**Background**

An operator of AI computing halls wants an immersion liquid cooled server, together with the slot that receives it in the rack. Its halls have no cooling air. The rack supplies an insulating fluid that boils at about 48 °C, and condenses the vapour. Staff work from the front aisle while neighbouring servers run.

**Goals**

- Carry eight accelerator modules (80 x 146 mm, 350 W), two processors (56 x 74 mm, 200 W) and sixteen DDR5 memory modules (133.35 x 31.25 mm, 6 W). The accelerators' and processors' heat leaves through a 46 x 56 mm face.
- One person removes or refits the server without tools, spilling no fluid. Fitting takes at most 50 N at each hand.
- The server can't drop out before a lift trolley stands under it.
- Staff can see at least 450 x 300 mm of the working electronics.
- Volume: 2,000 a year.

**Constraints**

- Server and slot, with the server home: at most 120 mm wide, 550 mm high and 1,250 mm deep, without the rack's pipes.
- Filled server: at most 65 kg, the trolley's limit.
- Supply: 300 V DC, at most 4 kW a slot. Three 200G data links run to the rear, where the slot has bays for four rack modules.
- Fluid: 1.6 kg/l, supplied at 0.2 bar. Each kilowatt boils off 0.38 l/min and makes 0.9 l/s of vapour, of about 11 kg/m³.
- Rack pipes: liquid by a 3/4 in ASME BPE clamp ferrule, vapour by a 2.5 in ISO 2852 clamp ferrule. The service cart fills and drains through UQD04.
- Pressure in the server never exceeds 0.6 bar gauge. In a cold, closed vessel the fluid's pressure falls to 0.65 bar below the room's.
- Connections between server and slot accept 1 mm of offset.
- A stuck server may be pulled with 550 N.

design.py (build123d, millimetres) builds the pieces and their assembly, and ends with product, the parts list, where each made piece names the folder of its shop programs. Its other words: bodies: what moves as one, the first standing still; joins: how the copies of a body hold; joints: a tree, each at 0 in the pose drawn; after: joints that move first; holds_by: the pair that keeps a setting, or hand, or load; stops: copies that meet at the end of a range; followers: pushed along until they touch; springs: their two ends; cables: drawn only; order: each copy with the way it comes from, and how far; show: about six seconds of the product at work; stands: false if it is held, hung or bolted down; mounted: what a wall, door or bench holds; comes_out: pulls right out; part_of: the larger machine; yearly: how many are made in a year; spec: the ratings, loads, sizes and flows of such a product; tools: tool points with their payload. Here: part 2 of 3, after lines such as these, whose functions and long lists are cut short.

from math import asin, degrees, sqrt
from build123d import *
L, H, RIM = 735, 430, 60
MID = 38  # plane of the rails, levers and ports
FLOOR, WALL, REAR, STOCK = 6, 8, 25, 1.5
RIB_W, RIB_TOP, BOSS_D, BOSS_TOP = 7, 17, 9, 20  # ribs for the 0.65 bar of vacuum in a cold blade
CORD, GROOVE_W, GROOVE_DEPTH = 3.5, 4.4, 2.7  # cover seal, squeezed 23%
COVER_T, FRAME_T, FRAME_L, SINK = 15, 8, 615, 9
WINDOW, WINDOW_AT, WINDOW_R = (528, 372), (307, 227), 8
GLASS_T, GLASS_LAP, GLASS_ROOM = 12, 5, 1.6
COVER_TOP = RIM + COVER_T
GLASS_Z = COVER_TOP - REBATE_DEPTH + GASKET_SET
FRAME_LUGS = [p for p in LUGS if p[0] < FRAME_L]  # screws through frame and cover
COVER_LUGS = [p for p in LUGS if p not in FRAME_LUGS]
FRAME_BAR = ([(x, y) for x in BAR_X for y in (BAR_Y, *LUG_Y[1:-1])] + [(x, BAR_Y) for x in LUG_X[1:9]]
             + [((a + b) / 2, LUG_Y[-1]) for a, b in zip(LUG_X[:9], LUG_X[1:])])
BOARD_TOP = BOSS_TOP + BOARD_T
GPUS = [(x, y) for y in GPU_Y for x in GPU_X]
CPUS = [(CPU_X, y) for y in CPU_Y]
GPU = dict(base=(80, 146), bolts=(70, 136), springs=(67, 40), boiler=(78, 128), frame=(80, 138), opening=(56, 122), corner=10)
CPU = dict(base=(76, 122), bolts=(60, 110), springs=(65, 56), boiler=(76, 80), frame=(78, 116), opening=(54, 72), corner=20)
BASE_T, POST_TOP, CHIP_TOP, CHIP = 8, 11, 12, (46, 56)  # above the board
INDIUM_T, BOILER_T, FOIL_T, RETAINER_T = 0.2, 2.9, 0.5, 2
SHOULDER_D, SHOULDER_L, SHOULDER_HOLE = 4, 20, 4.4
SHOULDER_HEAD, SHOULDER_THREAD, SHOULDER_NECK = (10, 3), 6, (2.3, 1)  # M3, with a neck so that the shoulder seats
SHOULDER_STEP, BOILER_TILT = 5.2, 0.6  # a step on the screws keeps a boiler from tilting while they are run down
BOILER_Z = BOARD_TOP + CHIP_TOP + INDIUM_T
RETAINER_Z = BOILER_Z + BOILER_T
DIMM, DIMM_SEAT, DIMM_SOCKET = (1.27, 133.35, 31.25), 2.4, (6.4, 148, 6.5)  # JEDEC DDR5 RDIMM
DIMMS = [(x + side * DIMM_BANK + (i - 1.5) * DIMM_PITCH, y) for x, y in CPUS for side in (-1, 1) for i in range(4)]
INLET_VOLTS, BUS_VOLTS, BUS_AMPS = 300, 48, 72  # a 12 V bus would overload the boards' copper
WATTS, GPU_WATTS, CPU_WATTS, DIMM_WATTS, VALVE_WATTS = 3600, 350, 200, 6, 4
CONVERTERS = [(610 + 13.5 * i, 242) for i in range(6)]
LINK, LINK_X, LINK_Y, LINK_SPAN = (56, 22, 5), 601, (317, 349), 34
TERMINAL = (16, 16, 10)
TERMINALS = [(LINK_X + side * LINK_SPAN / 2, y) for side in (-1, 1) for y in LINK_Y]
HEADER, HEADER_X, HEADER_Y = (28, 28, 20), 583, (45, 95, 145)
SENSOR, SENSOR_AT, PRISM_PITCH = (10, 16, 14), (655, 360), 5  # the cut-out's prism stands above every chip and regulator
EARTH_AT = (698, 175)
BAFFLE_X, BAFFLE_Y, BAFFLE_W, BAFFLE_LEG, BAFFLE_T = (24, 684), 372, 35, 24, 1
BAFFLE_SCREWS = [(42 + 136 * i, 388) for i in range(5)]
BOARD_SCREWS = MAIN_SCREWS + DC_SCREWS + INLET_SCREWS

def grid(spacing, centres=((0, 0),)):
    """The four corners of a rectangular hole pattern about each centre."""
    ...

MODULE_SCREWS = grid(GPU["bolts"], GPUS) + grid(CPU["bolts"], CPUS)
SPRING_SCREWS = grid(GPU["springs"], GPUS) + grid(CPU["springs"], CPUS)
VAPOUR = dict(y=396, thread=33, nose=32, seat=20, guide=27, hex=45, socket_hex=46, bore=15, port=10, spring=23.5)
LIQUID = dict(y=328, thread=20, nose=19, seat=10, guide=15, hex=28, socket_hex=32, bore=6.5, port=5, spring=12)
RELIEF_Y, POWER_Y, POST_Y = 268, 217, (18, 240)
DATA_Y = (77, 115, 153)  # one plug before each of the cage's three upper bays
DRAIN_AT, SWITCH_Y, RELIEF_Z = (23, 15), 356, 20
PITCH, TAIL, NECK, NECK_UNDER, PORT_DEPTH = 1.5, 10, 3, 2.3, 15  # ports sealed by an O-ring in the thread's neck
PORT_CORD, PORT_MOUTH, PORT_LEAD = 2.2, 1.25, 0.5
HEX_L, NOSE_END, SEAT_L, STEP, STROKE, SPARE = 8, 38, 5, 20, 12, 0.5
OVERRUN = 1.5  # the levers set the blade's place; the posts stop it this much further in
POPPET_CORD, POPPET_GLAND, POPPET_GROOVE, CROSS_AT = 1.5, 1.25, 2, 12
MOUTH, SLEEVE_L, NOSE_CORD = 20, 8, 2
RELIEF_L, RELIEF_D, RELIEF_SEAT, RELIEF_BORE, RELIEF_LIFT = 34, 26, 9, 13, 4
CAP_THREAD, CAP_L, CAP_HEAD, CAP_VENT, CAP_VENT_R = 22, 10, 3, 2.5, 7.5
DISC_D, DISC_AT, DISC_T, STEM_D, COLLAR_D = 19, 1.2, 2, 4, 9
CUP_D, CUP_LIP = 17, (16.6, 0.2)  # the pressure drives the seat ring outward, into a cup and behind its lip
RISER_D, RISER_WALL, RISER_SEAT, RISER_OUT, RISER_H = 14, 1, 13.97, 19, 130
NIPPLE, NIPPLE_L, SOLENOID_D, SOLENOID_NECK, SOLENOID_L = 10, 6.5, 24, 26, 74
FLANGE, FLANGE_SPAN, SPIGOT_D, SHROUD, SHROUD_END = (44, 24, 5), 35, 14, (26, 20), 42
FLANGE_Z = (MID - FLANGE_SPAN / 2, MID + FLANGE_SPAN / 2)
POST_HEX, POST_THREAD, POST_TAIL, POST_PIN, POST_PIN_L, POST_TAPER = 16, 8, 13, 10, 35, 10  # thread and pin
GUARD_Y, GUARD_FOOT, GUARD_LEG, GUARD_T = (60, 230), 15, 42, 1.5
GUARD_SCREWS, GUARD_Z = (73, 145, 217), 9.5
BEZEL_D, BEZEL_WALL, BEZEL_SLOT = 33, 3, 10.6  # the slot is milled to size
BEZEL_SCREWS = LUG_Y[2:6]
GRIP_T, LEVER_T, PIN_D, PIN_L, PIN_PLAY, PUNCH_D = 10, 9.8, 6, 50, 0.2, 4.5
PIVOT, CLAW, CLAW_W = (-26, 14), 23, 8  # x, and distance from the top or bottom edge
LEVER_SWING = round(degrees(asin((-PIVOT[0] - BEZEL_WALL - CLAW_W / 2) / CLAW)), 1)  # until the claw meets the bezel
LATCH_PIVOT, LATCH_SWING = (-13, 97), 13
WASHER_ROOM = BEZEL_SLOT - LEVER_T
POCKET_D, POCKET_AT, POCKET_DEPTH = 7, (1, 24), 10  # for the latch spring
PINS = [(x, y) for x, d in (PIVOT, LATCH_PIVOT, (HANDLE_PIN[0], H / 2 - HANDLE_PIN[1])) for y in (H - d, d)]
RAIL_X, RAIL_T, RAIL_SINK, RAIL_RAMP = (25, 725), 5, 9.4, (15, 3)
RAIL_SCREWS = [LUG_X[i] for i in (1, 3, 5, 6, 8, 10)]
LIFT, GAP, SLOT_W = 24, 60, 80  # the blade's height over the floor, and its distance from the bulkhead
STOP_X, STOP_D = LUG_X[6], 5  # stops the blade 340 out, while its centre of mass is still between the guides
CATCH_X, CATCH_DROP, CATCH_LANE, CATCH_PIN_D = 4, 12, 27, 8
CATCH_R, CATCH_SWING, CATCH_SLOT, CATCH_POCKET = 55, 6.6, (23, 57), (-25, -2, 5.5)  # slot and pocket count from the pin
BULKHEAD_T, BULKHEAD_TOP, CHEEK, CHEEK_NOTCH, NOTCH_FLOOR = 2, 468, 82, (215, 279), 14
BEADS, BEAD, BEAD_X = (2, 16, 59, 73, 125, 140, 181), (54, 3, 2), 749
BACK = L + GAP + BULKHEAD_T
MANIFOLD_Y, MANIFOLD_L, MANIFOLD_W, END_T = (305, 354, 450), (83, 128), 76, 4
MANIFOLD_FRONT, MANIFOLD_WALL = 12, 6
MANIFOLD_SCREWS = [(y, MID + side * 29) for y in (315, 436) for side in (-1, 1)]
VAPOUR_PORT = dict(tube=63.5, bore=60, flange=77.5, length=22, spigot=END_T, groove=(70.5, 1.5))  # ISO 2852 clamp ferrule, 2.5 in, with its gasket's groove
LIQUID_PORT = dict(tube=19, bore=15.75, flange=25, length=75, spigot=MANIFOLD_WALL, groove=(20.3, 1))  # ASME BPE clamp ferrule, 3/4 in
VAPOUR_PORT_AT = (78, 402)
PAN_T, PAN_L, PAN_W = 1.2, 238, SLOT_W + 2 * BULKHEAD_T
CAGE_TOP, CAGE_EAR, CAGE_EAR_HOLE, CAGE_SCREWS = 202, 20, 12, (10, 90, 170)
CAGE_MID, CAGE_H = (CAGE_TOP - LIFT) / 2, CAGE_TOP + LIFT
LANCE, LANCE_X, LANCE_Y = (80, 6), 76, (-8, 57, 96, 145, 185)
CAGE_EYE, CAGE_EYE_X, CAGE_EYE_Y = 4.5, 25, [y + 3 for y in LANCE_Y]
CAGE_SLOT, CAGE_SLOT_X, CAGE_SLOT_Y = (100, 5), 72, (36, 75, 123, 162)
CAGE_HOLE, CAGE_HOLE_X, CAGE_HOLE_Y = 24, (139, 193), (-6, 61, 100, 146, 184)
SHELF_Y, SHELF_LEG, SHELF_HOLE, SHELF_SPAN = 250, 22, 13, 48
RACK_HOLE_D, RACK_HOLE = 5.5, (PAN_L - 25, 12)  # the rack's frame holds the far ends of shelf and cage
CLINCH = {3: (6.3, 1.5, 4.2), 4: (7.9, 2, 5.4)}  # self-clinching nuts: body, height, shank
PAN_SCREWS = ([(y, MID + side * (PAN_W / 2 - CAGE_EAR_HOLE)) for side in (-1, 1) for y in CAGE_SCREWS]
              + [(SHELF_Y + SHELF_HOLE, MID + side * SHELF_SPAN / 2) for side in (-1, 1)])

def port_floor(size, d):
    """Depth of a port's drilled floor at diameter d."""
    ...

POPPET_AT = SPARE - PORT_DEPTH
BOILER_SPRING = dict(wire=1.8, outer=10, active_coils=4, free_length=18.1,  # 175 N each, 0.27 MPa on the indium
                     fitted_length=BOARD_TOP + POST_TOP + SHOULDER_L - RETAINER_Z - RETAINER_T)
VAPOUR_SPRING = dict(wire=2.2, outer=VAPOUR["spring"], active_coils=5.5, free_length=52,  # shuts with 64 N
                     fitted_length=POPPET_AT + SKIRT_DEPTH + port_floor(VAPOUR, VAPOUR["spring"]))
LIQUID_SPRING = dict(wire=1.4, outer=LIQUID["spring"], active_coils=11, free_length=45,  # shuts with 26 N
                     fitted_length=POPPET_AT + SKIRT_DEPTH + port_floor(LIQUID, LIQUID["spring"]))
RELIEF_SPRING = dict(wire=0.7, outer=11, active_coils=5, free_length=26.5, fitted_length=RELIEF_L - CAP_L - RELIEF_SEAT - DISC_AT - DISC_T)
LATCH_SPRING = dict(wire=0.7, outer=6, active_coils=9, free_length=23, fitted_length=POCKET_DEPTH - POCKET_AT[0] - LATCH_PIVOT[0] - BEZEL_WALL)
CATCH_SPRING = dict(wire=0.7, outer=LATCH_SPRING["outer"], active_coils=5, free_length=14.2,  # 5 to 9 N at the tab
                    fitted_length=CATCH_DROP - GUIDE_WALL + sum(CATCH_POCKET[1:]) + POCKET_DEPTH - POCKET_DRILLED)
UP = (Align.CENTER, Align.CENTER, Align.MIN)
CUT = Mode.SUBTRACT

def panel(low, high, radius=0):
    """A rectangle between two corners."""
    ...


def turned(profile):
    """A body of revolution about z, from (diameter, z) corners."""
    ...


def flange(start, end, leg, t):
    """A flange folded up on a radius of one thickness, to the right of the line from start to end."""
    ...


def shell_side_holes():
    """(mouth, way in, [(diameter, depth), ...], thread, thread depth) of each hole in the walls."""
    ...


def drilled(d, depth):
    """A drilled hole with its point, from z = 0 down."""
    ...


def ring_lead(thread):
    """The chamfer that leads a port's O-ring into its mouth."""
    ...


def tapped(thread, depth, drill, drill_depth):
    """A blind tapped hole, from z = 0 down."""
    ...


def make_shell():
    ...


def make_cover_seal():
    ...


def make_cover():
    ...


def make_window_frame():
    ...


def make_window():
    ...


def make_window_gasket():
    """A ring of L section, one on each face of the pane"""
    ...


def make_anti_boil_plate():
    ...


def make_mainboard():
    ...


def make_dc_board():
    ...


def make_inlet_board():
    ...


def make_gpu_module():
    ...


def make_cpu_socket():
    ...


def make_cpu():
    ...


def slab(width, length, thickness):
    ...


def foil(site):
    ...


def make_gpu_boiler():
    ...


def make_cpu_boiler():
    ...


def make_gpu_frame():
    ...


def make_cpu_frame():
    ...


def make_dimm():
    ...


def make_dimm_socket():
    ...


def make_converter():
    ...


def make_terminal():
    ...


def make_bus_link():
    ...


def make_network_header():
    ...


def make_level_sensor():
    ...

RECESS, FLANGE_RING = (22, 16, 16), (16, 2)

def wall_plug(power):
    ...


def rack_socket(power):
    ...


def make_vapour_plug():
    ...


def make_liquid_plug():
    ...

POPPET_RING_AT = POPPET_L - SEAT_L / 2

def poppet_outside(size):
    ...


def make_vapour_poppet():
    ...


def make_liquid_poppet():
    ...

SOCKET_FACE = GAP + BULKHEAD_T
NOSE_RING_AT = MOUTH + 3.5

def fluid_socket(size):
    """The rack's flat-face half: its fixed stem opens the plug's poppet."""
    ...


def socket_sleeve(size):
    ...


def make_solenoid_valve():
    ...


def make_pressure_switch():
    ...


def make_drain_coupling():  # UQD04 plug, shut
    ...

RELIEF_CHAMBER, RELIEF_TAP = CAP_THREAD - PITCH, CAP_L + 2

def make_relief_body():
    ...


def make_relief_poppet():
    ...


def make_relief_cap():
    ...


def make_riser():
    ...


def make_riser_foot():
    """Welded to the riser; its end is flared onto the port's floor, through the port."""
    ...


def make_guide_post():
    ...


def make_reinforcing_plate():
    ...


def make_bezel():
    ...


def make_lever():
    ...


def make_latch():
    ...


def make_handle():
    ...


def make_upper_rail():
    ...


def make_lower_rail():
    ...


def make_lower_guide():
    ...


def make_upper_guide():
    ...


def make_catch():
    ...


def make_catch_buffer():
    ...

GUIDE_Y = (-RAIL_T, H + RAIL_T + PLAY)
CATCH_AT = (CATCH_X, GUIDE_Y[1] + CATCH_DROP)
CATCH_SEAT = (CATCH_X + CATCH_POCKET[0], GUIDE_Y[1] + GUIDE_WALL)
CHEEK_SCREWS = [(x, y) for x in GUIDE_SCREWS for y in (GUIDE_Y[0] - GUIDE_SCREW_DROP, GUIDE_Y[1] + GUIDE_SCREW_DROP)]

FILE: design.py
WEB_HOLES = ([(size["y"], 0, size["nose"] + 13) for size in (VAPOUR, LIQUID)] + [(y, 0, POST_PIN + 2.6) for y in POST_Y]
             + [(y, 0, SPIGOT_D) for y in (POWER_Y, *DATA_Y)] + [(y, z - MID, 4.5) for y, z in MANIFOLD_SCREWS + PAN_SCREWS]
             + [(y, z - MID, CLINCH[3][2]) for y in (POWER_Y, *DATA_Y) for z in FLANGE_Z])

def bead():
    """An embossed rib's outer skin, standing on z = 0."""
    length, width, height = BEAD
    with BuildPart() as rib:
        with BuildSketch():
            RectangleRounded(width + 2 * height, length + 2 * height, 1 + height)
        extrude(amount=height, taper=45)
    return rib.part


def make_bulkhead():
    t, half = BULKHEAD_T, SLOT_W / 2 - BULKHEAD_T
    with BuildPart() as frame:
        add(flange((-LIFT, -half), (BULKHEAD_TOP, -half), CHEEK, t))
        for skin, mode in ((t, Mode.ADD), (0, CUT)):
            with Locations(Plane.XZ.offset(SLOT_W / 2 + skin)), Locations([(y, BACK - BEAD_X) for y in BEADS]):
                add(bead(), mode=mode)
        with BuildSketch(Plane.XZ):
            add(panel((CHEEK_NOTCH[0], NOTCH_FLOOR), (CHEEK_NOTCH[1], CHEEK)))
            with Locations([(y, BACK - x) for x, y in CHEEK_SCREWS]):
                Circle(2.25)
        extrude(amount=SLOT_W, mode=CUT)
        mirror(about=Plane.XZ)
        with BuildSketch():
            add(panel((-LIFT, -half), (BULKHEAD_TOP, half)))
            for y, across, d in WEB_HOLES:
                with Locations((y, across)):
                    Circle(d / 2, mode=CUT)
        extrude(amount=t)
    return frame.part


def manifold_outline():
    (low, step, top), (short, long) = MANIFOLD_Y, MANIFOLD_L
    with BuildSketch() as plan:
        Polygon((0, low), (short, low), (short, step), (long, step), (long, top), (0, top), align=None)
        fillet(plan.vertices(), 2)
    return plan.sketch


def manifold_section():
    (low, step, top), (short, long), w = MANIFOLD_Y, MANIFOLD_L, MANIFOLD_WALL
    return (manifold_outline() - panel((MANIFOLD_FRONT, step + w), (long - w, top - w), 4)
            - panel((MANIFOLD_FRONT, low + w), (short - w, step), 4))


WEB_TAP = (4, 7.2, 3.3, 9.4)


def make_manifold():
    with BuildPart() as body:
        extrude(manifold_section(), MANIFOLD_W)
        for size in (VAPOUR, LIQUID):
            with Locations(Plane((0, size["y"], MID), z_dir=(-1, 0, 0))):
                Hole(size["thread"] / 2, MANIFOLD_FRONT)
                add(drilled(size["thread"] + PORT_MOUTH, NECK), mode=CUT)
                add(ring_lead(size["thread"]), mode=CUT)
        with Locations(Plane((MANIFOLD_L[0], LIQUID["y"], MID), z_dir=(1, 0, 0))):
            Hole(LIQUID_PORT["tube"] / 2 - 0.5, MANIFOLD_WALL)
        with Locations([Plane((0, y, z), z_dir=(-1, 0, 0)) for y, z in MANIFOLD_SCREWS]):
            add(tapped(*WEB_TAP), mode=CUT)
    return body.part


def make_manifold_end():
    with BuildPart() as end:
        extrude(manifold_outline(), END_T)
    return end.part


def ported_outline():
    with BuildSketch() as plan:
        add(manifold_outline())
        with Locations(VAPOUR_PORT_AT):
            Circle(VAPOUR_PORT["tube"] / 2 - 0.5, mode=CUT)
    return plan.sketch


def make_ported_end():
    with BuildPart() as end:
        extrude(ported_outline(), END_T)
    return end.part


def ferrule_outside(size):
    spigot, tube, rim, end = size["tube"] - 1.1, size["tube"], size["flange"], size["length"]
    return [(spigot, -size["spigot"]), (spigot, 0), (tube, 0), (tube, end - 3 - 0.18 * (rim - tube)), (rim, end - 3), (rim, end)]


def ferrule(size):
    with BuildPart() as body:
        add(turned([(size["bore"], -size["spigot"]), *ferrule_outside(size), (size["bore"], size["length"])]))
        with Locations((0, 0, size["length"])):
            Torus(size["groove"][0] / 2, size["groove"][1], mode=CUT)
    return body.part


def make_vapour_port():
    return ferrule(VAPOUR_PORT)


def make_liquid_port():
    return ferrule(LIQUID_PORT)


def pan(width, side_leg, ear, nuts, bolted):
    """A pan with two long flanges, of which those on the bolted sides have a hole, and an ear at x = 0 with nuts at (y, z)."""
    t, half = PAN_T, width / 2 - 2 * PAN_T
    with BuildPart() as body:
        extrude(panel((2 * t, -half), (PAN_L, half)), t)
        add(flange((4 * t, -half), (PAN_L, -half), side_leg, t))
        add(flange((PAN_L, half), (4 * t, half), side_leg, t))
        add(flange((2 * t, half - 2 * t), (2 * t, 2 * t - half), ear, t))
        with Locations(Plane.YZ), Locations(nuts):
            Cylinder(CLINCH[4][2] / 2, t, align=UP, mode=CUT)
        with Locations([Plane((RACK_HOLE[0], side * width / 2, RACK_HOLE[1]), z_dir=(0, side, 0)) for side in bolted]):
            Hole(RACK_HOLE_D / 2, t)
    return body.part


SHELF_NUTS = [(side * SHELF_SPAN / 2, SHELF_HOLE) for side in (-1, 1)]


def make_shelf():
    return pan(PAN_W, SHELF_LEG, SHELF_LEG, SHELF_NUTS, (-1, 1))


CAGE_LEG = PAN_W / 2 - 0.2


def cage_nuts(hand):
    return [(hand * (y - CAGE_MID), CAGE_EAR_HOLE) for y in CAGE_SCREWS]


def cage_side(hand):
    with BuildPart() as side:
        add(pan(CAGE_H, CAGE_LEG, CAGE_EAR, cage_nuts(hand), [-hand]))
        with BuildSketch():
            with Locations([(x, hand * (y - CAGE_MID)) for x in CAGE_HOLE_X for y in CAGE_HOLE_Y]):
                Circle(CAGE_HOLE / 2)
            with Locations([(CAGE_EYE_X, hand * (y - CAGE_MID)) for y in CAGE_EYE_Y]):
                Circle(CAGE_EYE / 2)
            with Locations([(CAGE_SLOT_X, hand * (y - CAGE_MID)) for y in CAGE_SLOT_Y]):
                Rectangle(*CAGE_SLOT)
            with Locations([(LANCE_X, hand * (y - CAGE_MID)) for y in LANCE_Y]):
                Rectangle(*LANCE)
        extrude(amount=PAN_T, mode=CUT)
        with Locations([(LANCE_X, hand * (y - CAGE_MID - LANCE[1] / 2), 0) for y in LANCE_Y]):  # ledges for the rear modules
            Box(LANCE[0], PAN_T, LANCE[1] + PAN_T / 2, align=UP)
    return side.part


def make_far_cage_side():
    return cage_side(1)


def make_near_cage_side():
    return cage_side(-1)


# ---- Springs and standard parts ----

def coil(spring):
    outer, inner, length = spring["outer"], spring["outer"] - 2 * spring["wire"], spring["fitted_length"]
    return turned([(inner, 0), (outer, 0), (outer, length), (inner, length)])


def o_ring(bore, cord):
    with BuildPart() as ring:
        Torus((bore + cord) / 2, cord / 2)
    return ring.part


def socket_screw(profile, key):
    with BuildPart() as screw:
        add(turned(profile))
        with BuildSketch(Plane.XY.offset(profile[-1][1])):
            RegularPolygon(key / 2, 6, major_radius=False)
        extrude(amount=-0.55 * key, mode=CUT)
    return screw.part


def shank(d, length):
    return [(0, -length), (0.78 * d, -length), (d, 0.12 * d - length)]


def countersunk_screw(length):  # ISO 10642 M4
    return socket_screw(shank(4, length) + [(4, -2.48), (8.96, 0), (0, 0)], 2.5)


def cap_screw(d, length):  # ISO 4762
    head = 1.5 * d + 1
    return socket_screw(shank(d, length) + [(d, 0), (head, 0), (head, d), (0, d)], {3: 2.5, 4: 3, 5: 4, 6: 5}[d])


def button_screw(length):  # ISO 7380 M4
    return socket_screw(shank(4, length) + [(4, 0), (7.6, 0), (7.6, 0.35), (6, 1.4), (3.1, 2.2), (0, 2.2)], 2.5)


STEP_AT, SHOULDER_TOP, SHOULDER_KEY = SHOULDER_L - BOILER_SPRING["fitted_length"] + BOILER_TILT, SHOULDER_L + SHOULDER_HEAD[1], 2.5

SHOULDER = [(SHOULDER_D, 0), (SHOULDER_D, STEP_AT), (SHOULDER_STEP, STEP_AT), (SHOULDER_STEP, SHOULDER_L),
            (SHOULDER_HEAD[0], SHOULDER_L), (SHOULDER_HEAD[0], SHOULDER_TOP - 0.4), (SHOULDER_HEAD[0] - 0.8, SHOULDER_TOP), (0, SHOULDER_TOP)]


def make_shoulder_screw():
    neck, length = SHOULDER_NECK
    return socket_screw(shank(3, SHOULDER_THREAD) + [(3, -length), (neck, -length), (neck, 0), *SHOULDER], SHOULDER_KEY)


LOCK_WASHER = (4.3, 8, 0.5)


def make_lock_washer():  # DIN 6798 A4.3, without its teeth
    bore, outside, t = LOCK_WASHER
    return turned([(bore, 0), (outside, 0), (outside, t), (bore, t)])


def make_wave_washer():  # DIN 137 M6, keeps an open lever where it is put; drawn pressed flat
    return turned([(6.4, 0), (12, 0), (12, 0.5), (6.4, 0.5)])


def grooved_pin(d, length):  # ISO 8745; the ridges of its grooved half are drawn as a taper
    return turned([(0, 0), (d - 1.2, 0), (d, 0.6), (d, length / 2), (d + 0.08, length), (0, length)])


def clinch_nut(d):
    body, height, shank_d = CLINCH[d]
    return turned([(d, -0.9), (shank_d, -0.9), (shank_d, 0), (body, 0), (body, height), (d, height)])


RING_TERMINAL_BARE_HOLE = 4.3  # hole in the palm
RING_TERMINAL_BARE_B = 8  # palm width
RING_TERMINAL_BARE_T = 1.6  # palm thickness
RING_TERMINAL_BARE_L = 18  # length overall
RING_TERMINAL_BARE_TUBE = 4.2  # tube diameter
RING_TERMINAL_BARE_INNER = 2.6  # tube bore
RING_TERMINAL_BARE_BARREL = 7  # tube length for the crimp

def make_ring_terminal_bare_lug():
    end = RING_TERMINAL_BARE_L - RING_TERMINAL_BARE_B / 2
    with BuildPart() as lug:
        with BuildSketch():
            Circle(RING_TERMINAL_BARE_B / 2)
            with Locations((RING_TERMINAL_BARE_B / 4, 0)):
                Rectangle(RING_TERMINAL_BARE_B / 2 + 0.2, RING_TERMINAL_BARE_B)
            Circle(RING_TERMINAL_BARE_HOLE / 2, mode=Mode.SUBTRACT)
        extrude(amount=RING_TERMINAL_BARE_T)
        with BuildSketch(Plane.YZ.offset(RING_TERMINAL_BARE_B / 2)):  # the flat palm opens into the tube
            with Locations((0, RING_TERMINAL_BARE_T / 2)):
                RectangleRounded(RING_TERMINAL_BARE_B, RING_TERMINAL_BARE_T, 0.2 * RING_TERMINAL_BARE_T)
        with BuildSketch(Plane.YZ.offset(end - RING_TERMINAL_BARE_BARREL)):
            with Locations((0, RING_TERMINAL_BARE_TUBE / 2)):
                RectangleRounded(RING_TERMINAL_BARE_TUBE, RING_TERMINAL_BARE_TUBE, RING_TERMINAL_BARE_TUBE / 2 - 0.02)  # as good as round
        loft()
        with BuildSketch(Plane.YZ.offset(end - RING_TERMINAL_BARE_BARREL)):
            with Locations((0, RING_TERMINAL_BARE_TUBE / 2)):
                Circle(RING_TERMINAL_BARE_TUBE / 2)
        extrude(amount=RING_TERMINAL_BARE_BARREL)
        with BuildSketch(Plane.YZ.offset(end)):
            with Locations((0, RING_TERMINAL_BARE_TUBE / 2)):
                Circle(RING_TERMINAL_BARE_INNER / 2)
        extrude(amount=-RING_TERMINAL_BARE_BARREL, mode=Mode.SUBTRACT)
        with Locations((end - RING_TERMINAL_BARE_BARREL + 1.3, 0, RING_TERMINAL_BARE_TUBE)):
            Cylinder(0.8, RING_TERMINAL_BARE_TUBE, mode=Mode.SUBTRACT)  # to see that the wire is home
    return lug.part


PORT_RINGS = [(30, PORT_CORD), (17.3, PORT_CORD)]  # stretched 2% on the necks
POPPET_RINGS = [(size["seat"] - 2 * POPPET_GLAND, POPPET_CORD) for size in (VAPOUR, LIQUID)]
NOSE_RINGS = [(size["nose"] - 1, NOSE_CORD) for size in (VAPOUR, LIQUID)]
RELIEF_RING = (round(CUP_D - 2 * POPPET_CORD), POPPET_CORD)  # 40 Shore; the spring squeezes it 10%, and the poppet is drawn right down on its stop

# ---- Assembly ----

BLADE = Location(Plane((0, 0, LIFT), x_dir=(1, 0, 0), z_dir=(0, -1, 0)))
TO_TOP, TO_BOTTOM, TO_REAR, TO_FRONT, TO_BACK = Rot(-90, 0, 0), Rot(90, 0, 0), Rot(0, 90, 0), Rot(0, -90, 0), Rot(180, 0, 0)


def at(x=0, y=0, z=0):
    return BLADE * Pos(x, y, z)


def port(y, out=0, z=MID):
    return at(L + out, y, z) * TO_REAR


def each(piece, points, z, turn=Rot()):
    return [at(x, y, z) * turn * piece for x, y in points]


def both_ends(pivot):
    return [at(pivot[0], H - pivot[1], MID), at(pivot[0], pivot[1], MID) * TO_BACK]


def relief(out):
    return port(RELIEF_Y, out, RELIEF_Z)


PORTS = [port(LIQUID["y"], -NECK / 2), relief(-NECK / 2), port(LIQUID["y"], SOCKET_FACE + NECK / 2)]
RISER_X = L - port_floor(LIQUID, RISER_D)
LATCH_SEAT = Pos(POCKET_AT[0] - POCKET_DEPTH, POCKET_AT[1]) * TO_REAR

if __name__ == "__main__":
    assembly = Compound(children=[
        at() * make_shell(),  # Shell-1
        at(z=RIM - GROOVE_DEPTH + CORD / 2) * make_cover_seal(),  # Cover seal-1
        at(z=RIM) * make_cover(),  # Cover-1
        at(z=GLASS_Z) * make_window_gasket(),  # Window gasket-1
        at(0, 2 * WINDOW_AT[1], GLASS_Z + GLASS_T) * TO_BACK * make_window_gasket(),  # Window gasket-2
        at(z=GLASS_Z) * make_window(),  # Window-1
        at(z=COVER_TOP) * make_window_frame(),  # Window frame-1
        *each(countersunk_screw(35), FRAME_LUGS, COVER_TOP + FRAME_T),  # Frame screw
        *each(countersunk_screw(25), COVER_LUGS, COVER_TOP),  # Cover screw
        *each(countersunk_screw(16), FRAME_BAR, COVER_TOP + FRAME_T),  # Short screw
        at(z=BOSS_TOP) * make_mainboard(),  # Mainboard-1
        at(z=BOSS_TOP) * make_dc_board(),  # DC board-1
        at(z=BOSS_TOP) * make_inlet_board(),  # Inlet board-1
        *each(cap_screw(3, 10), BOARD_SCREWS, BOARD_TOP),  # Board screw
        *each(make_gpu_module(), GPUS, BOARD_TOP),  # GPU module
        *each(make_cpu_socket(), CPUS, BOARD_TOP),  # CPU socket
        *each(make_cpu(), CPUS, BOARD_TOP + BASE_T),  # CPU
        *each(cap_screw(3, 20), MODULE_SCREWS, BOARD_TOP + BASE_T),  # Module screw
        *each(slab(*CHIP, INDIUM_T), GPUS + CPUS, BOARD_TOP + CHIP_TOP),  # Indium sheet
        *each(make_gpu_boiler(), GPUS, BOILER_Z),  # GPU boiler
        *each(make_cpu_boiler(), CPUS, BOILER_Z),  # CPU boiler
        *each(foil(GPU), GPUS, RETAINER_Z),  # GPU boiling foil
        *each(foil(CPU), CPUS, RETAINER_Z),  # CPU boiling foil
        *each(make_gpu_frame(), GPUS, RETAINER_Z),  # GPU frame
        *each(make_cpu_frame(), CPUS, RETAINER_Z),  # CPU frame
        *each(coil(BOILER_SPRING), SPRING_SCREWS, RETAINER_Z + RETAINER_T),  # Boiler spring
        *each(make_shoulder_screw(), SPRING_SCREWS, BOARD_TOP + POST_TOP),  # Shoulder screw
        *each(make_dimm_socket(), DIMMS, BOARD_TOP),  # DIMM socket
        *each(make_dimm(), DIMMS, BOARD_TOP + DIMM_SEAT),  # DIMM
        *each(make_network_header(), [(HEADER_X, y) for y in HEADER_Y], BOARD_TOP),  # Network header
        *each(make_converter(), CONVERTERS, BOARD_TOP),  # Converter
        *each(make_terminal(), TERMINALS, BOARD_TOP),  # Terminal
        *each(make_bus_link(), [(LINK_X, y) for y in LINK_Y], BOARD_TOP + TERMINAL[2]),  # Bus link
        *each(cap_screw(6, 12), TERMINALS, BOARD_TOP + TERMINAL[2] + LINK[2]),  # Link screw
        at(*SENSOR_AT, BOARD_TOP) * make_level_sensor(),  # Level sensor-1
        at(*EARTH_AT, BOSS_TOP) * Rot(0, 0, 90) * make_ring_terminal_bare_lug(),  # Earth tag-1
        at(*EARTH_AT, BOSS_TOP + RING_TERMINAL_BARE_T) * make_lock_washer(),  # Lock washer-1
        at(*EARTH_AT, BOSS_TOP + RING_TERMINAL_BARE_T + LOCK_WASHER[2]) * cap_screw(4, 8),  # Earth screw-1
        at(0, BAFFLE_Y, BOARD_TOP) * TO_TOP * make_anti_boil_plate(),  # Anti-boil plate-1
        *each(cap_screw(3, 10), BAFFLE_SCREWS, BOARD_TOP + BAFFLE_T),  # Board screw
        port(VAPOUR["y"]) * make_vapour_plug(),  # Vapour plug-1
        port(VAPOUR["y"], POPPET_AT) * make_vapour_poppet(),  # Vapour poppet-1
        port(VAPOUR["y"], POPPET_AT + POPPET_RING_AT) * o_ring(*POPPET_RINGS[0]),  # Vapour poppet ring-1
        port(VAPOUR["y"], -port_floor(VAPOUR, VAPOUR["spring"])) * coil(VAPOUR_SPRING),  # Vapour spring-1
        port(LIQUID["y"]) * make_liquid_plug(),  # Liquid plug-1
        port(LIQUID["y"], POPPET_AT) * make_liquid_poppet(),  # Liquid poppet-1
        port(LIQUID["y"], POPPET_AT + POPPET_RING_AT) * o_ring(*POPPET_RINGS[1]),  # Liquid poppet ring-1
        port(LIQUID["y"], -port_floor(LIQUID, LIQUID["spring"])) * coil(LIQUID_SPRING),  # Liquid spring-1
        *each(o_ring(*PORT_RINGS[0]), [(x, VAPOUR["y"]) for x in (L - NECK / 2, BACK + NECK / 2)], MID, TO_REAR),  # Large port ring
        *[place * o_ring(*PORT_RINGS[1]) for place in PORTS],  # Small port ring
        at(L - REAR, LIQUID["y"], MID) * TO_FRONT * make_solenoid_valve(),  # Solenoid valve-1
        at(L - REAR, SWITCH_Y, MID) * TO_FRONT * make_pressure_switch(),  # Pressure switch-1
        at(L, *DRAIN_AT) * TO_REAR * make_drain_coupling(),  # Drain coupling-1
        relief(0) * make_relief_body(),  # Relief body-1
        relief(RELIEF_SEAT) * make_relief_poppet(),  # Relief poppet-1
        relief(RELIEF_SEAT + DISC_AT / 2) * o_ring(*RELIEF_RING),  # Relief ring-1
        relief(RELIEF_SEAT + DISC_AT + DISC_T) * coil(RELIEF_SPRING),  # Relief spring-1
        relief(RELIEF_L) * make_relief_cap(),  # Relief cap-1
        at(RISER_X, RELIEF_Y, RELIEF_Z) * TO_FRONT * Rot(0, 0, -90) * make_riser_foot(),  # Riser foot-1
        at(RISER_X - RISER_OUT, RELIEF_Y + RISER_H, RELIEF_Z) * TO_BOTTOM * Rot(0, 0, 180) * make_riser(),  # Riser-1
        port(POWER_Y) * wall_plug(True),  # Power plug-1
        *[port(y) * wall_plug(False) for y in DATA_Y],  # Data plug
        *[port(y, 0.75) * o_ring(*FLANGE_RING) for y in (POWER_Y, *DATA_Y)],  # Flange ring
        *[port(y, FLANGE[2], z) * cap_screw(3, 10) for y in (POWER_Y, *DATA_Y) for z in FLANGE_Z],  # Plug screw
        *[port(y) * make_guide_post() for y in POST_Y],  # Guide post
        port(0, z=0) * Rot(0, 0, 90) * make_reinforcing_plate(),  # Reinforcing plate-1
        *[port(y, GUARD_T, GUARD_Z) * cap_screw(3, 6) for y in GUARD_SCREWS],  # Plate screw
        at(0, H, MID) * TO_TOP * make_upper_rail(),  # Upper rail-1
        at(0, 0, MID) * TO_BOTTOM * make_lower_rail(),  # Lower rail-1
        *each(countersunk_screw(12), [(x, H + RAIL_T - 0.2) for x in RAIL_SCREWS], MID, TO_TOP),  # Rail screw
        *each(countersunk_screw(12), [(x, 0.2 - RAIL_T) for x in RAIL_SCREWS], MID, TO_BOTTOM),  # Rail screw
        at(STOP_X, H, MID - CATCH_LANE) * TO_TOP * cap_screw(STOP_D, 8),  # Stop screw-1
        at(z=MID) * TO_TOP * make_bezel(),  # Bezel-1
        *each(cap_screw(4, 10), [(-BEZEL_WALL, y) for y in BEZEL_SCREWS], MID, TO_FRONT),  # Bezel screw
        at(0, H / 2, MID) * make_handle(),  # Handle-1
        *[place * Pos(0, 0, -WASHER_ROOM / 2) * make_lever() for place in both_ends(PIVOT)],  # Lever
        *[place * Pos(0, 0, BEZEL_SLOT / 2 - WASHER_ROOM) * make_wave_washer() for place in both_ends(PIVOT)],  # Wave washer
        *[place * make_latch() for place in both_ends(LATCH_PIVOT)],  # Latch
        *[place * LATCH_SEAT * coil(LATCH_SPRING) for place in both_ends(LATCH_PIVOT)],  # Latch spring
        *each(grooved_pin(PIN_D, PIN_L), PINS, 2 * MID - PIN_L),  # Pin
        at(0, GUIDE_Y[1], MID) * TO_BOTTOM * make_upper_guide(),  # Upper guide-1
        at(0, GUIDE_Y[0], MID) * TO_TOP * make_lower_guide(),  # Lower guide-1
        at(*CATCH_AT, MID - CATCH_LANE) * make_catch(),  # Catch-1
        at(*CATCH_AT, MID - CATCH_LANE) * make_catch_buffer(),  # Catch buffer-1
        at(*CATCH_SEAT, MID - CATCH_LANE) * TO_TOP * coil(CATCH_SPRING),  # Catch spring-1
        at(*CATCH_AT, MID - SLOT_W / 2) * grooved_pin(CATCH_PIN_D, SLOT_W),  # Catch pin-1
        at(BACK, 0, MID) * TO_FRONT * Rot(0, 0, 90) * make_bulkhead(),  # Bulkhead-1
        *each(button_screw(8), CHEEK_SCREWS, MID + PAN_W / 2),  # Cheek screw
        *each(button_screw(8), CHEEK_SCREWS, MID - PAN_W / 2, TO_BACK),  # Cheek screw
        *[at(L + GAP, y, z) * TO_FRONT * button_screw(8) for y, z in MANIFOLD_SCREWS],  # Manifold screw
        *[at(L + GAP, y, z) * TO_FRONT * button_screw(6) for y, z in PAN_SCREWS],  # Pan screw
        *[at(BACK + PAN_T, y, z) * TO_REAR * clinch_nut(4) for y, z in PAN_SCREWS],  # Pan nut
        *[at(BACK, y, z) * TO_REAR * clinch_nut(3) for y in (POWER_Y, *DATA_Y) for z in FLANGE_Z],  # Socket nut
        at(BACK) * make_manifold(),  # Manifold-1
        at(BACK, 0, -END_T) * make_manifold_end(),  # Manifold end-1
        at(BACK, 0, MANIFOLD_W) * make_ported_end(),  # Ported end-1
        at(BACK + VAPOUR_PORT_AT[0], VAPOUR_PORT_AT[1], MANIFOLD_W + END_T) * make_vapour_port(),  # Vapour port-1
        at(BACK + MANIFOLD_L[0], LIQUID["y"], MID) * TO_REAR * make_liquid_port(),  # Liquid port-1

        port(VAPOUR["y"]) * fluid_socket(VAPOUR),  # Vapour socket-1
        port(VAPOUR["y"], NOSE_END) * socket_sleeve(VAPOUR),  # Vapour sleeve-1
        port(VAPOUR["y"], NOSE_RING_AT) * o_ring(*NOSE_RINGS[0]),  # Vapour nose ring-1
        port(LIQUID["y"]) * fluid_socket(LIQUID),  # Liquid socket-1
        port(LIQUID["y"], NOSE_END) * socket_sleeve(LIQUID),  # Liquid sleeve-1
        port(LIQUID["y"], NOSE_RING_AT) * o_ring(*NOSE_RINGS[1]),  # Liquid nose ring-1
        at(L + GAP, POWER_Y, MID) * TO_FRONT * rack_socket(True),  # Power socket-1
        *each(rack_socket(False), [(L + GAP, y) for y in DATA_Y], MID, TO_FRONT),  # Data socket
        *[at(L + GAP - FLANGE[2], y, z) * TO_FRONT * cap_screw(3, 10) for y in (POWER_Y, *DATA_Y) for z in FLANGE_Z],  # Socket screw
        at(BACK, SHELF_Y, MID) * TO_TOP * make_shelf(),  # Shelf-1
        at(BACK, CAGE_MID, MID - PAN_W / 2) * make_far_cage_side(),  # Far cage side-1
        at(BACK, CAGE_MID, MID + PAN_W / 2) * TO_BACK * make_near_cage_side(),  # Near cage side-1
    ])

def xyz(x, y, z=MID):
    """A blade point in the product's frame."""
    return [x, -z, y + LIFT]


def named(name, last, first=1):
    return [f"{name}-{i}" for i in range(first, last + 1)]


def made(name, material, finish, **more):
    return {name: {"folder": name.lower().replace(" ", "_").replace("-", "_"), "material": material, "finish": finish, **more}}


def unit(name, what, material, finish, grams, **more):
    return {name: {"bought": what, "material": material, "finish": finish, "grams": grams, **more}}


def screw(name, size):
    return {name: {"bought": size, "material": "stainless steel 304", "finish": "stainless steel"}}


def ring(name, size):
    return {name: {"bought": f"ORING {size[0]:g}x{size[1]:g}", "material": "rubber EPDM"}}


def thread(d, pitch, start, end, male=True):
    return {"male": male, "d": d, "pitch": pitch, "from": list(start), "to": list(end)}


def tail_thread(d, pitch=PITCH, length=TAIL):
    return thread(d, pitch, (0, 0, -NECK), (0, 0, -length))


def post_threads(site):
    return [thread(3, 0.5, (x, y, POST_TOP), (x, y, 0), False) for x, y in grid(site["springs"])]


def coupling(name, fluid, size):
    socket = f"flat-face blind-mate {fluid} socket DN{size['seat']}, sprung sleeve, float 2"
    return {**made(f"{name} plug", STEEL, BRIGHT, threads=[tail_thread(size["thread"])]),
            **made(f"{name} poppet", STEEL, BRIGHT), **made(f"{name} spring", STEEL, BRIGHT), **made(f"{name} port", PROFILE, "aluminium"),
            **unit(f"{name} socket", socket, STEEL, BRIGHT, 9 * size["nose"],
                   threads=[thread(size["thread"], PITCH, (0, 0, SOCKET_FACE + NECK), (0, 0, SOCKET_FACE + TAIL))]),
            **unit(f"{name} sleeve", socket, STEEL, BRIGHT, size["nose"])}


def put(copies, way, travel=80):
    return {"put": [copies] if isinstance(copies, str) else copies, "from": way, "travel": travel}


FACE, BEHIND, FRONT, AFT, ABOVE, BELOW = [0, -1, 0], [0, 1, 0], [-1, 0, 0], [1, 0, 0], [0, 0, 1], [0, 0, -1]
STEEL, ALU, PROFILE, SHEET = "stainless steel 304", "aluminium 6061-T6", "aluminium 6063-T6", "galvanised steel DX51D"
BRIGHT, EPDM, CLAD, ACETAL = "stainless steel", "rubber EPDM", "aluminium 3003 brazing sheet", "acetal (POM)"
FLUIDS = (("Vapour", "vapour", VAPOUR), ("Liquid", "liquid", LIQUID))
ENDS = (("upper", 1, BEHIND, lambda d: H - d), ("lower", 2, FACE, lambda d: d))
N_SPRINGS, N_BOARD = len(SPRING_SCREWS), len(BOARD_SCREWS)
GUIDES, NIPPLE_THREAD = ["Upper guide-1", "Lower guide-1"], [thread(NIPPLE, 1, (0, 0, 0), (0, 0, -NIPPLE_L))]
PLUGS = ["Power plug-1", *named("Data plug", 3)]
BOILERS, FOILS = named("GPU boiler", 8) + named("CPU boiler", 2), named("GPU boiling foil", 8) + named("CPU boiling foil", 2)
SHEETS = named("Indium sheet", len(BOILERS))
ON_MAINBOARD = named("DIMM socket", 16) + named("CPU socket", 2) + named("Network header", 3) + named("Terminal", 2)
ON_DC_BOARD = named("Converter", 6) + named("Terminal", 4, 3) + ["Level sensor-1"]
PAN_NUTS = {"Far cage side-1": named("Pan nut", 3), "Near cage side-1": named("Pan nut", 6, 4), "Shelf-1": named("Pan nut", 8, 7)}

BLADE_STEPS = [
    {"put": ["Shell-1"]},
    {"group": "riser", "steps": [{"put": ["Riser foot-1"]}, put("Riser-1", ABOVE)]}, put("@riser", FRONT, 20) | {"path": [[-11, 0, 0], [0, -80, 0]]},
    put("Pressure switch-1", FRONT, 8) | {"path": [[-7.5, 0, 0], [0, -80, 0]]}, put("Drain coupling-1", AFT),
    *[step for name, _, _ in FLUIDS for step in (
        {"group": f"{name} valve", "steps": [{"put": [f"{name} poppet-1"]}, put(f"{name} poppet ring-1", AFT, 10), put(f"{name} plug-1", AFT),
                                             put("Large port ring-1" if name == "Vapour" else "Small port ring-1", FRONT, 20)]},
        put(f"{name} spring-1", AFT), put(f"@{name} valve", AFT))],
    {"group": "relief disc", "steps": [{"put": ["Relief poppet-1"]}, put("Relief ring-1", FRONT, 10)]},
    put("Small port ring-2", AFT), put("Relief body-1", AFT), put("@relief disc", AFT), put("Relief spring-1", AFT), put("Relief cap-1", AFT),
    put(named("Flange ring", 4), AFT), put(PLUGS, AFT), put(named("Plug screw", 8), AFT),
    put(named("Guide post", 2), AFT), put("Reinforcing plate-1", AFT), put(named("Plate screw", 3), AFT),
    {"group": "mainboard", "steps": [{"put": ["Mainboard-1"]}, put(ON_MAINBOARD, FACE)]}, put("@mainboard", FACE),
    {"group": "DC board", "steps": [{"put": ["DC board-1"]}, put(ON_DC_BOARD, FACE), put("Inlet board-1", BEHIND)]}, put("@DC board", FACE),
    put(named("Board screw", N_BOARD), FACE),
    put("Solenoid valve-1", FRONT, 8) | {"path": [[-7.5, 0, 0], [0, -80, 0]]},
    *[put(copy, FACE) for copy in ("Earth tag-1", "Lock washer-1", "Earth screw-1")],
    put(named("Bus link", 2), FACE), put(named("Link screw", 4), FACE),
    put(named("GPU module", 8), FACE), put(named("Module screw", len(MODULE_SCREWS)), FACE),
    put(named("CPU", 2), FACE), put(named("DIMM", 16), FACE),
    *[{"group": f"faced {plate}", "steps": [{"put": [plate]}, put(layer, FACE), put(sheet, BEHIND)]} for plate, layer, sheet in zip(BOILERS, FOILS, SHEETS)],
    *[put(f"@faced {plate}", FACE) for plate in BOILERS],
    put(named("GPU frame", 8) + named("CPU frame", 2), FACE),
    put(named("Boiler spring", N_SPRINGS), FACE), put(named("Shoulder screw", N_SPRINGS), FACE),
    put("Anti-boil plate-1", FACE), put(named("Board screw", N_BOARD + len(BAFFLE_SCREWS), N_BOARD + 1), FACE),
    {"group": "pane", "steps": [{"put": ["Window-1"]}, put("Window gasket-1", BEHIND, 20), put("Window gasket-2", FACE, 20)]},
    {"group": "lid", "steps": [{"put": ["Cover-1"]}, put("@pane", FACE), put("Window frame-1", FACE), put(named("Short screw", len(FRAME_BAR)), FACE)]},
    put("Cover seal-1", FACE), put("@lid", FACE), put(named("Frame screw", len(FRAME_LUGS)) + named("Cover screw", len(COVER_LUGS)), FACE),
    put("Upper rail-1", ABOVE), put(named("Rail screw", 6) + ["Stop screw-1"], ABOVE), put("Lower rail-1", BELOW), put(named("Rail screw", 12, 7), BELOW),
    put("Bezel-1", FRONT), put(named("Bezel screw", 4), FRONT), put("Handle-1", FRONT), put(named("Pin", 6, 5), FACE),
    put(named("Latch spring", 2), FRONT), put(named("Latch", 2), FRONT), put(named("Pin", 4, 3), FACE),
]
SLOT_STEPS = [
    {"group": "manifold", "steps": [{"put": ["Manifold-1"]}, put("Manifold end-1", BEHIND), put("Ported end-1", FACE),
                                    put("Vapour port-1", FACE), put("Liquid port-1", AFT)]},
    *[{"group": f"fitted {sheet}", "steps": [{"put": [sheet]}, put(nuts, AFT, 10)]} for sheet, nuts in PAN_NUTS.items()],
    {"put": ["Bulkhead-1"]}, put(named("Socket nut", 8), AFT), put("@manifold", AFT), *[put(f"@fitted {sheet}", AFT) for sheet in PAN_NUTS],
    put(named("Manifold screw", 4) + named("Pan screw", 8), FRONT, 100),
    put(["Large port ring-2", "Small port ring-3"], FRONT, 100),
    *[put([f"{name} socket-1", f"{name} sleeve-1"], FRONT, 100) for name, _, _ in FLUIDS],
    put(["Vapour nose ring-1", "Liquid nose ring-1"], FRONT),
    put(["Power socket-1", *named("Data socket", 3)], FRONT, 220), put(named("Socket screw", 8), FRONT),
    put(GUIDES, FRONT, 100), put(named("Cheek screw", 4), FACE), put(named("Cheek screw", 8, 5), BEHIND),
]
MOVING = {f"{fluid} poppet": [f"{name} poppet-1", f"{name} poppet ring-1"] for name, fluid, _ in FLUIDS} | {
    f"{fluid} sleeve": [f"{name} sleeve-1"] for name, fluid, _ in FLUIDS} | {
    f"{end} {part.lower()}": [f"{part}-{i}"] for end, i, _, _ in ENDS for part in ("Lever", "Latch")} | {
    "relief poppet": ["Relief poppet-1", "Relief ring-1"], "catch": ["Catch-1", "Catch buffer-1"]}


def copies_of(steps):
    return [c for step in steps for c in (copies_of(step["steps"]) if "steps" in step else step["put"]) if c[0] != "@"]


def overtravel(size):
    """How far an open poppet can go on before its skirt meets the port's floor."""
    return round(POPPET_AT + port_floor(size, poppet_outside(size)[0][0]), 2)


def both(part, angle):
    return {f"upper {part}": angle, f"lower {part}": angle}


def cable(d, finish, *points):
    return {"d": d, "finish": finish, "through": [["blade", xyz(*p), way] for p, way in points]}


ON_BLADE = [c for c in copies_of(BLADE_STEPS) + named("Pin", 2) + named("Wave washer", 2) if c not in sum(MOVING.values(), [])]
CLAWS_IN = both("lever", 32) | {"withdraw": 10}  # from here the levers draw the blade home
CLAWS_OUT = both("lever", LEVER_SWING) | {"withdraw": 14}

product = {
    "name": "Two-phase immersion blade server in its rack slot",
    "yearly": 2000,
    "part_of": "immersion-cooled computer rack",
    "stands": False,
    "mounted": [*GUIDES, "Shelf-1", "Far cage side-1", "Near cage side-1"],
    "pieces": {
        **made("Shell", "aluminium A356", "aluminium", threads=[
            thread(d, PITCH if d > POST_THREAD else 1.25, p, Vector(p) + Vector(way) * depth, False)
            for p, way, _, d, depth in shell_side_holes() if d >= POST_THREAD]),
        **made("Cover", ALU, "#23252e paint"), **made("Window frame", ALU, "aluminium"), **made("Window gasket", EPDM, "black rubber"),
        **made("Anti-boil plate", STEEL, BRIGHT), **made("Mainboard", "FR4", "#1d4a2c plastic"), **made("DC board", "FR4", "#1d4a2c plastic"),
        **made("Inlet board", "FR4", "#1d4a2c plastic"),
        **made("GPU boiler", "copper", "copper"), **made("CPU boiler", "copper", "copper"), **made("Bus link", "copper", "tin"),
        **made("GPU frame", STEEL, BRIGHT), **made("CPU frame", STEEL, BRIGHT), **made("Boiler spring", STEEL, BRIGHT),
        **made("Shoulder screw", STEEL, BRIGHT, threads=[thread(3, 0.5, (0, 0, -SHOULDER_NECK[1]), (0, 0, -SHOULDER_THREAD))]),
        **coupling(*FLUIDS[0]), **coupling(*FLUIDS[1]),
        **made("Relief body", STEEL, BRIGHT, threads=[
            tail_thread(LIQUID["thread"]), thread(CAP_THREAD, PITCH, (0, 0, RELIEF_L), (0, 0, RELIEF_L - RELIEF_TAP), False)]),
        **made("Relief cap", STEEL, BRIGHT, threads=[tail_thread(CAP_THREAD)]),
        **made("Relief poppet", STEEL, BRIGHT), **made("Relief spring", STEEL, BRIGHT),
        **made("Riser", STEEL, BRIGHT), **made("Riser foot", STEEL, BRIGHT, set=True),
        **made("Guide post", STEEL, BRIGHT, threads=[tail_thread(POST_THREAD, 1.25, POST_TAIL)]), **made("Reinforcing plate", STEEL, BRIGHT),
        **made("Upper rail", ACETAL, "black plastic"), **made("Lower rail", ACETAL, "black plastic"),
        **made("Bezel", PROFILE, "aluminium"), **made("Handle", ALU, "aluminium"),
        **made("Lever", ALU, "aluminium"), **made("Catch", ALU, "aluminium"), **made("Catch spring", STEEL, BRIGHT),
        **made("Latch", ALU, "#7a5a9c paint"), **made("Latch spring", STEEL, BRIGHT),
        **made("Upper guide", PROFILE, "#1c1d24 paint"), **made("Lower guide", PROFILE, "#1c1d24 paint"),
        **made("Bulkhead", SHEET, "zinc steel"), **made("Shelf", SHEET, "#1c1d24 paint"),
        **made("Far cage side", SHEET, "zinc steel"), **made("Near cage side", SHEET, "zinc steel"),
        **made("Manifold", PROFILE, "aluminium"), **made("Manifold end", CLAD, "aluminium"), **made("Ported end", CLAD, "aluminium"),
        **unit("Window", "toughened, heat-soaked glass pane 538 x 382 x 12, with safety film outside", "glass", "clear", 6170),
        **unit("Cover seal", "O-ring 700 x 3.5, EPDM 70", EPDM, "black rubber", 25),
        **unit("GPU module", f"GPU mezzanine module 80 x 146, {BUS_VOLTS} V {GPU_WATTS} W", "FR4", "#26302a plastic", 260, threads=post_threads(GPU)),
        **unit("CPU socket", "LGA processor socket with bolster plate", STEEL, "#4a4d4a plastic", 150, threads=post_threads(CPU)),
        **unit("CPU", f"server processor, LGA 56 x 74, {CPU_WATTS} W", "copper", "nickel", 100),
        **unit("Indium sheet", "indium foil 46 x 56 x 0.2", "indium", "tin", 3.8),
        **unit("GPU boiling foil", "sintered porous copper boiling foil 55 x 121 x 0.5", "copper", "#a5522f paint", 18),
        **unit("CPU boiling foil", "sintered porous copper boiling foil 53 x 71 x 0.5", "copper", "#a5522f paint", 10),
        **unit("DIMM", f"DDR5 RDIMM 64 GB, 12 V {DIMM_WATTS} W", "FR4", "#1f3527 plastic", 22),
        **unit("DIMM socket", "DDR5 DIMM socket, 288 contacts, with end latches", "PA6-GF30 V0", "#8f8a5a plastic", 9),
        **unit("Network header", "200G twinax board connector", "PBT-GF30 V0", "#55585c plastic", 15),
        **unit("Converter", f"isolated DC converter module, {INLET_VOLTS} V to {BUS_VOLTS} V 15 A, with 24 V standby output and enable pin, open frame for immersion",
               "FR4", "#2b2d33 plastic", 110),
        **unit("Terminal", "power terminal M6, 160 A, tinned", "brass C360", "tin", 19, threads=[thread(6, 1, (0, 0, TERMINAL[2]), (0, 0, 0), False)]),
        **unit("Level sensor", "optical level switch, 12 V, sinks when dry at the low prism, and when wet at the high and cut-out prisms", "PPSU", "#c9b98a plastic", 4),
        **unit("Solenoid valve", f"in-line solenoid valve 2/2, DN6, 12 V {VALVE_WATTS} W, shut at rest, M10x1 taper nipple with sealant", STEEL, BRIGHT, 150,
               threads=NIPPLE_THREAD),
        **unit("Pressure switch", "gauge pressure switch, opens at 0.25 bar, vented through its M10x1 taper nipple with sealant", STEEL, BRIGHT, 25, threads=NIPPLE_THREAD),
        **unit("Drain coupling", "self-sealing fill and drain plug UQD04, M10x1 taper nipple with sealant", STEEL, BRIGHT, 35, threads=NIPPLE_THREAD),
        **unit("Catch buffer", "polyurethane buffer 20 x 8.2 x 10, 90 Shore A", "rubber", "black rubber", 2),
        # All six sockets float on mounts inside them, but are drawn rigid
        **unit("Power plug", "sealed blind-mate power plug, 400 V DC 20 A, earth first, two sense pins last", "PBT-GF30 V0", "black plastic", 35),
        **unit("Power socket", "touch-safe blind-mate busbar socket, 400 V DC 20 A, float 2", "PBT-GF30 V0", "black plastic", 60),
        **unit("Data plug", "sealed blind-mate 200G data plug", STEEL, BRIGHT, 60),
        **unit("Data socket", "blind-mate 200G data socket, float 2", STEEL, BRIGHT, 50),
        **unit("Earth tag", "bare ring terminal 2.5 mm2, M4", "copper", "tin", 1.2),
        **unit("Lock washer", "serrated lock washer DIN 6798 A4.3", STEEL, BRIGHT, 0.15),
        **unit("Pin", "grooved pin ISO 8745 6 x 50", STEEL, BRIGHT, 11), **unit("Catch pin", "grooved pin ISO 8745 8 x 80", STEEL, BRIGHT, 32),
        **screw("Frame screw", "ISO10642 M4x35"), **screw("Cover screw", "ISO10642 M4x25"), **screw("Short screw", "ISO10642 M4x16"),
        **screw("Rail screw", "ISO10642 M4x12"), **screw("Board screw", "ISO4762 M3x10"), **screw("Module screw", "ISO4762 M3x20"),
        **screw("Link screw", "ISO4762 M6x12"), **screw("Plug screw", "ISO4762 M3x10"), **screw("Plate screw", "ISO4762 M3x6"),
        **screw("Socket screw", "ISO4762 M3x10"), **screw("Bezel screw", "ISO4762 M4x10"), **screw("Cheek screw", "ISO7380 M4x8"),
        **screw("Manifold screw", "ISO7380 M4x8"), **screw("Pan screw", "ISO7380 M4x6"), **screw("Earth screw", "ISO4762 M4x8"),
        **screw("Pan nut", "CLINCH M4"), **screw("Socket nut", "CLINCH M3"),
        **screw("Stop screw", "ISO4762 M5x8"), **screw("Wave washer", "DIN137 M6"),
        **ring("Large port ring", PORT_RINGS[0]), **ring("Small port ring", PORT_RINGS[1]), **ring("Flange ring", FLANGE_RING),
        **ring("Vapour poppet ring", POPPET_RINGS[0]), **ring("Liquid poppet ring", POPPET_RINGS[1]), **ring("Relief ring", RELIEF_RING),
        **ring("Vapour nose ring", NOSE_RINGS[0]), **ring("Liquid nose ring", NOSE_RINGS[1]),
    },
    "bodies": {"slot": [], "blade": ON_BLADE, **MOVING},
    "joins": [
        *[[copy, "Mainboard-1", "solder"] for copy in ON_MAINBOARD], *[[copy, "DC board-1", "solder"] for copy in ON_DC_BOARD],
        *[[copy, "Inlet board-1", "solder"] for copy in named("Converter", 6)],
        *[[layer, plate, "solder"] for layer, plate in zip(FOILS + SHEETS, BOILERS * 2)],
        *[[*pair, "snap"] for pair in zip(named("DIMM", 16), named("DIMM socket", 16))],
        *[[pin, "Bezel-1", "press"] for pin in named("Pin", len(PINS))], ["Catch pin-1", GUIDES[0], "press"], ["Catch buffer-1", "Catch-1", "glue"],
        ["Riser-1", "Riser foot-1", "weld"], ["Riser foot-1", "Shell-1", "press"], ["Riser foot-1", "Shell-1", "stake"],
        # The nuts clinch: the sheet flows into a groove in their shanks, which isn't drawn
        *[[nut, sheet, "press"] for sheet, nuts in (PAN_NUTS | {"Bulkhead-1": named("Socket nut", 8)}).items() for nut in nuts],
        *[[copy, "Manifold-1", "braze"] for copy in ("Manifold end-1", "Ported end-1")], ["Vapour port-1", "Ported end-1", "braze"],
        ["Liquid port-1", "Manifold-1", "weld"],
    ],
    "joints": [
        # Over the last 12 mm both levers' claws draw in, hold and eject the blade, but their joints aren't coupled to this one
        # The catch needs lifting only past 338 mm
        {"name": "withdraw", "type": "slide", "on": "slot", "moves": "blade", "at": xyz(L / 2, 0), "axis": FRONT, "range": [-OVERRUN, 880], "comes_out": True,
         "after": both("latch", LATCH_SWING) | both("lever", LEVER_SWING) | {"catch": CATCH_SWING}, "holds_by": ["Lever-2", GUIDES[1]]},
        {"name": "catch", "type": "hinge", "on": "slot", "moves": "catch", "at": xyz(*CATCH_AT, MID - CATCH_LANE), "axis": FACE,
         "range": [0, CATCH_SWING]},
        *[{"name": f"{end} latch", "type": "hinge", "on": "blade", "moves": f"{end} latch", "at": xyz(LATCH_PIVOT[0], y(LATCH_PIVOT[1])), "axis": axis,
           "range": [0, LATCH_SWING]} for end, _, axis, y in ENDS],
        *[{"name": f"{end} lever", "type": "hinge", "on": "blade", "moves": f"{end} lever", "at": xyz(PIVOT[0], y(PIVOT[1])), "axis": axis,
           "range": [0, LEVER_SWING], "after": {f"{end} latch": LATCH_SWING}, "holds_by": [f"Wave washer-{i}", f"Lever-{i}"]} for end, i, axis, y in ENDS],
        *[{"name": f"{fluid} {part}", "type": "slide", "on": on, "moves": f"{fluid} {part}", "at": xyz(L + NOSE_END, size["y"]), "axis": axis,
           "range": [-spare, STROKE]} for _, fluid, size in FLUIDS
          for part, on, axis, spare in (("poppet", "blade", AFT, overtravel(size)), ("sleeve", "slot", FRONT, OVERRUN + SPARE))],
        {"name": "relief", "type": "slide", "on": "blade", "moves": "relief poppet", "at": xyz(L + RELIEF_SEAT, RELIEF_Y, RELIEF_Z), "axis": AFT,
         "range": [0, RELIEF_LIFT], "holds_by": "load"},
    ],
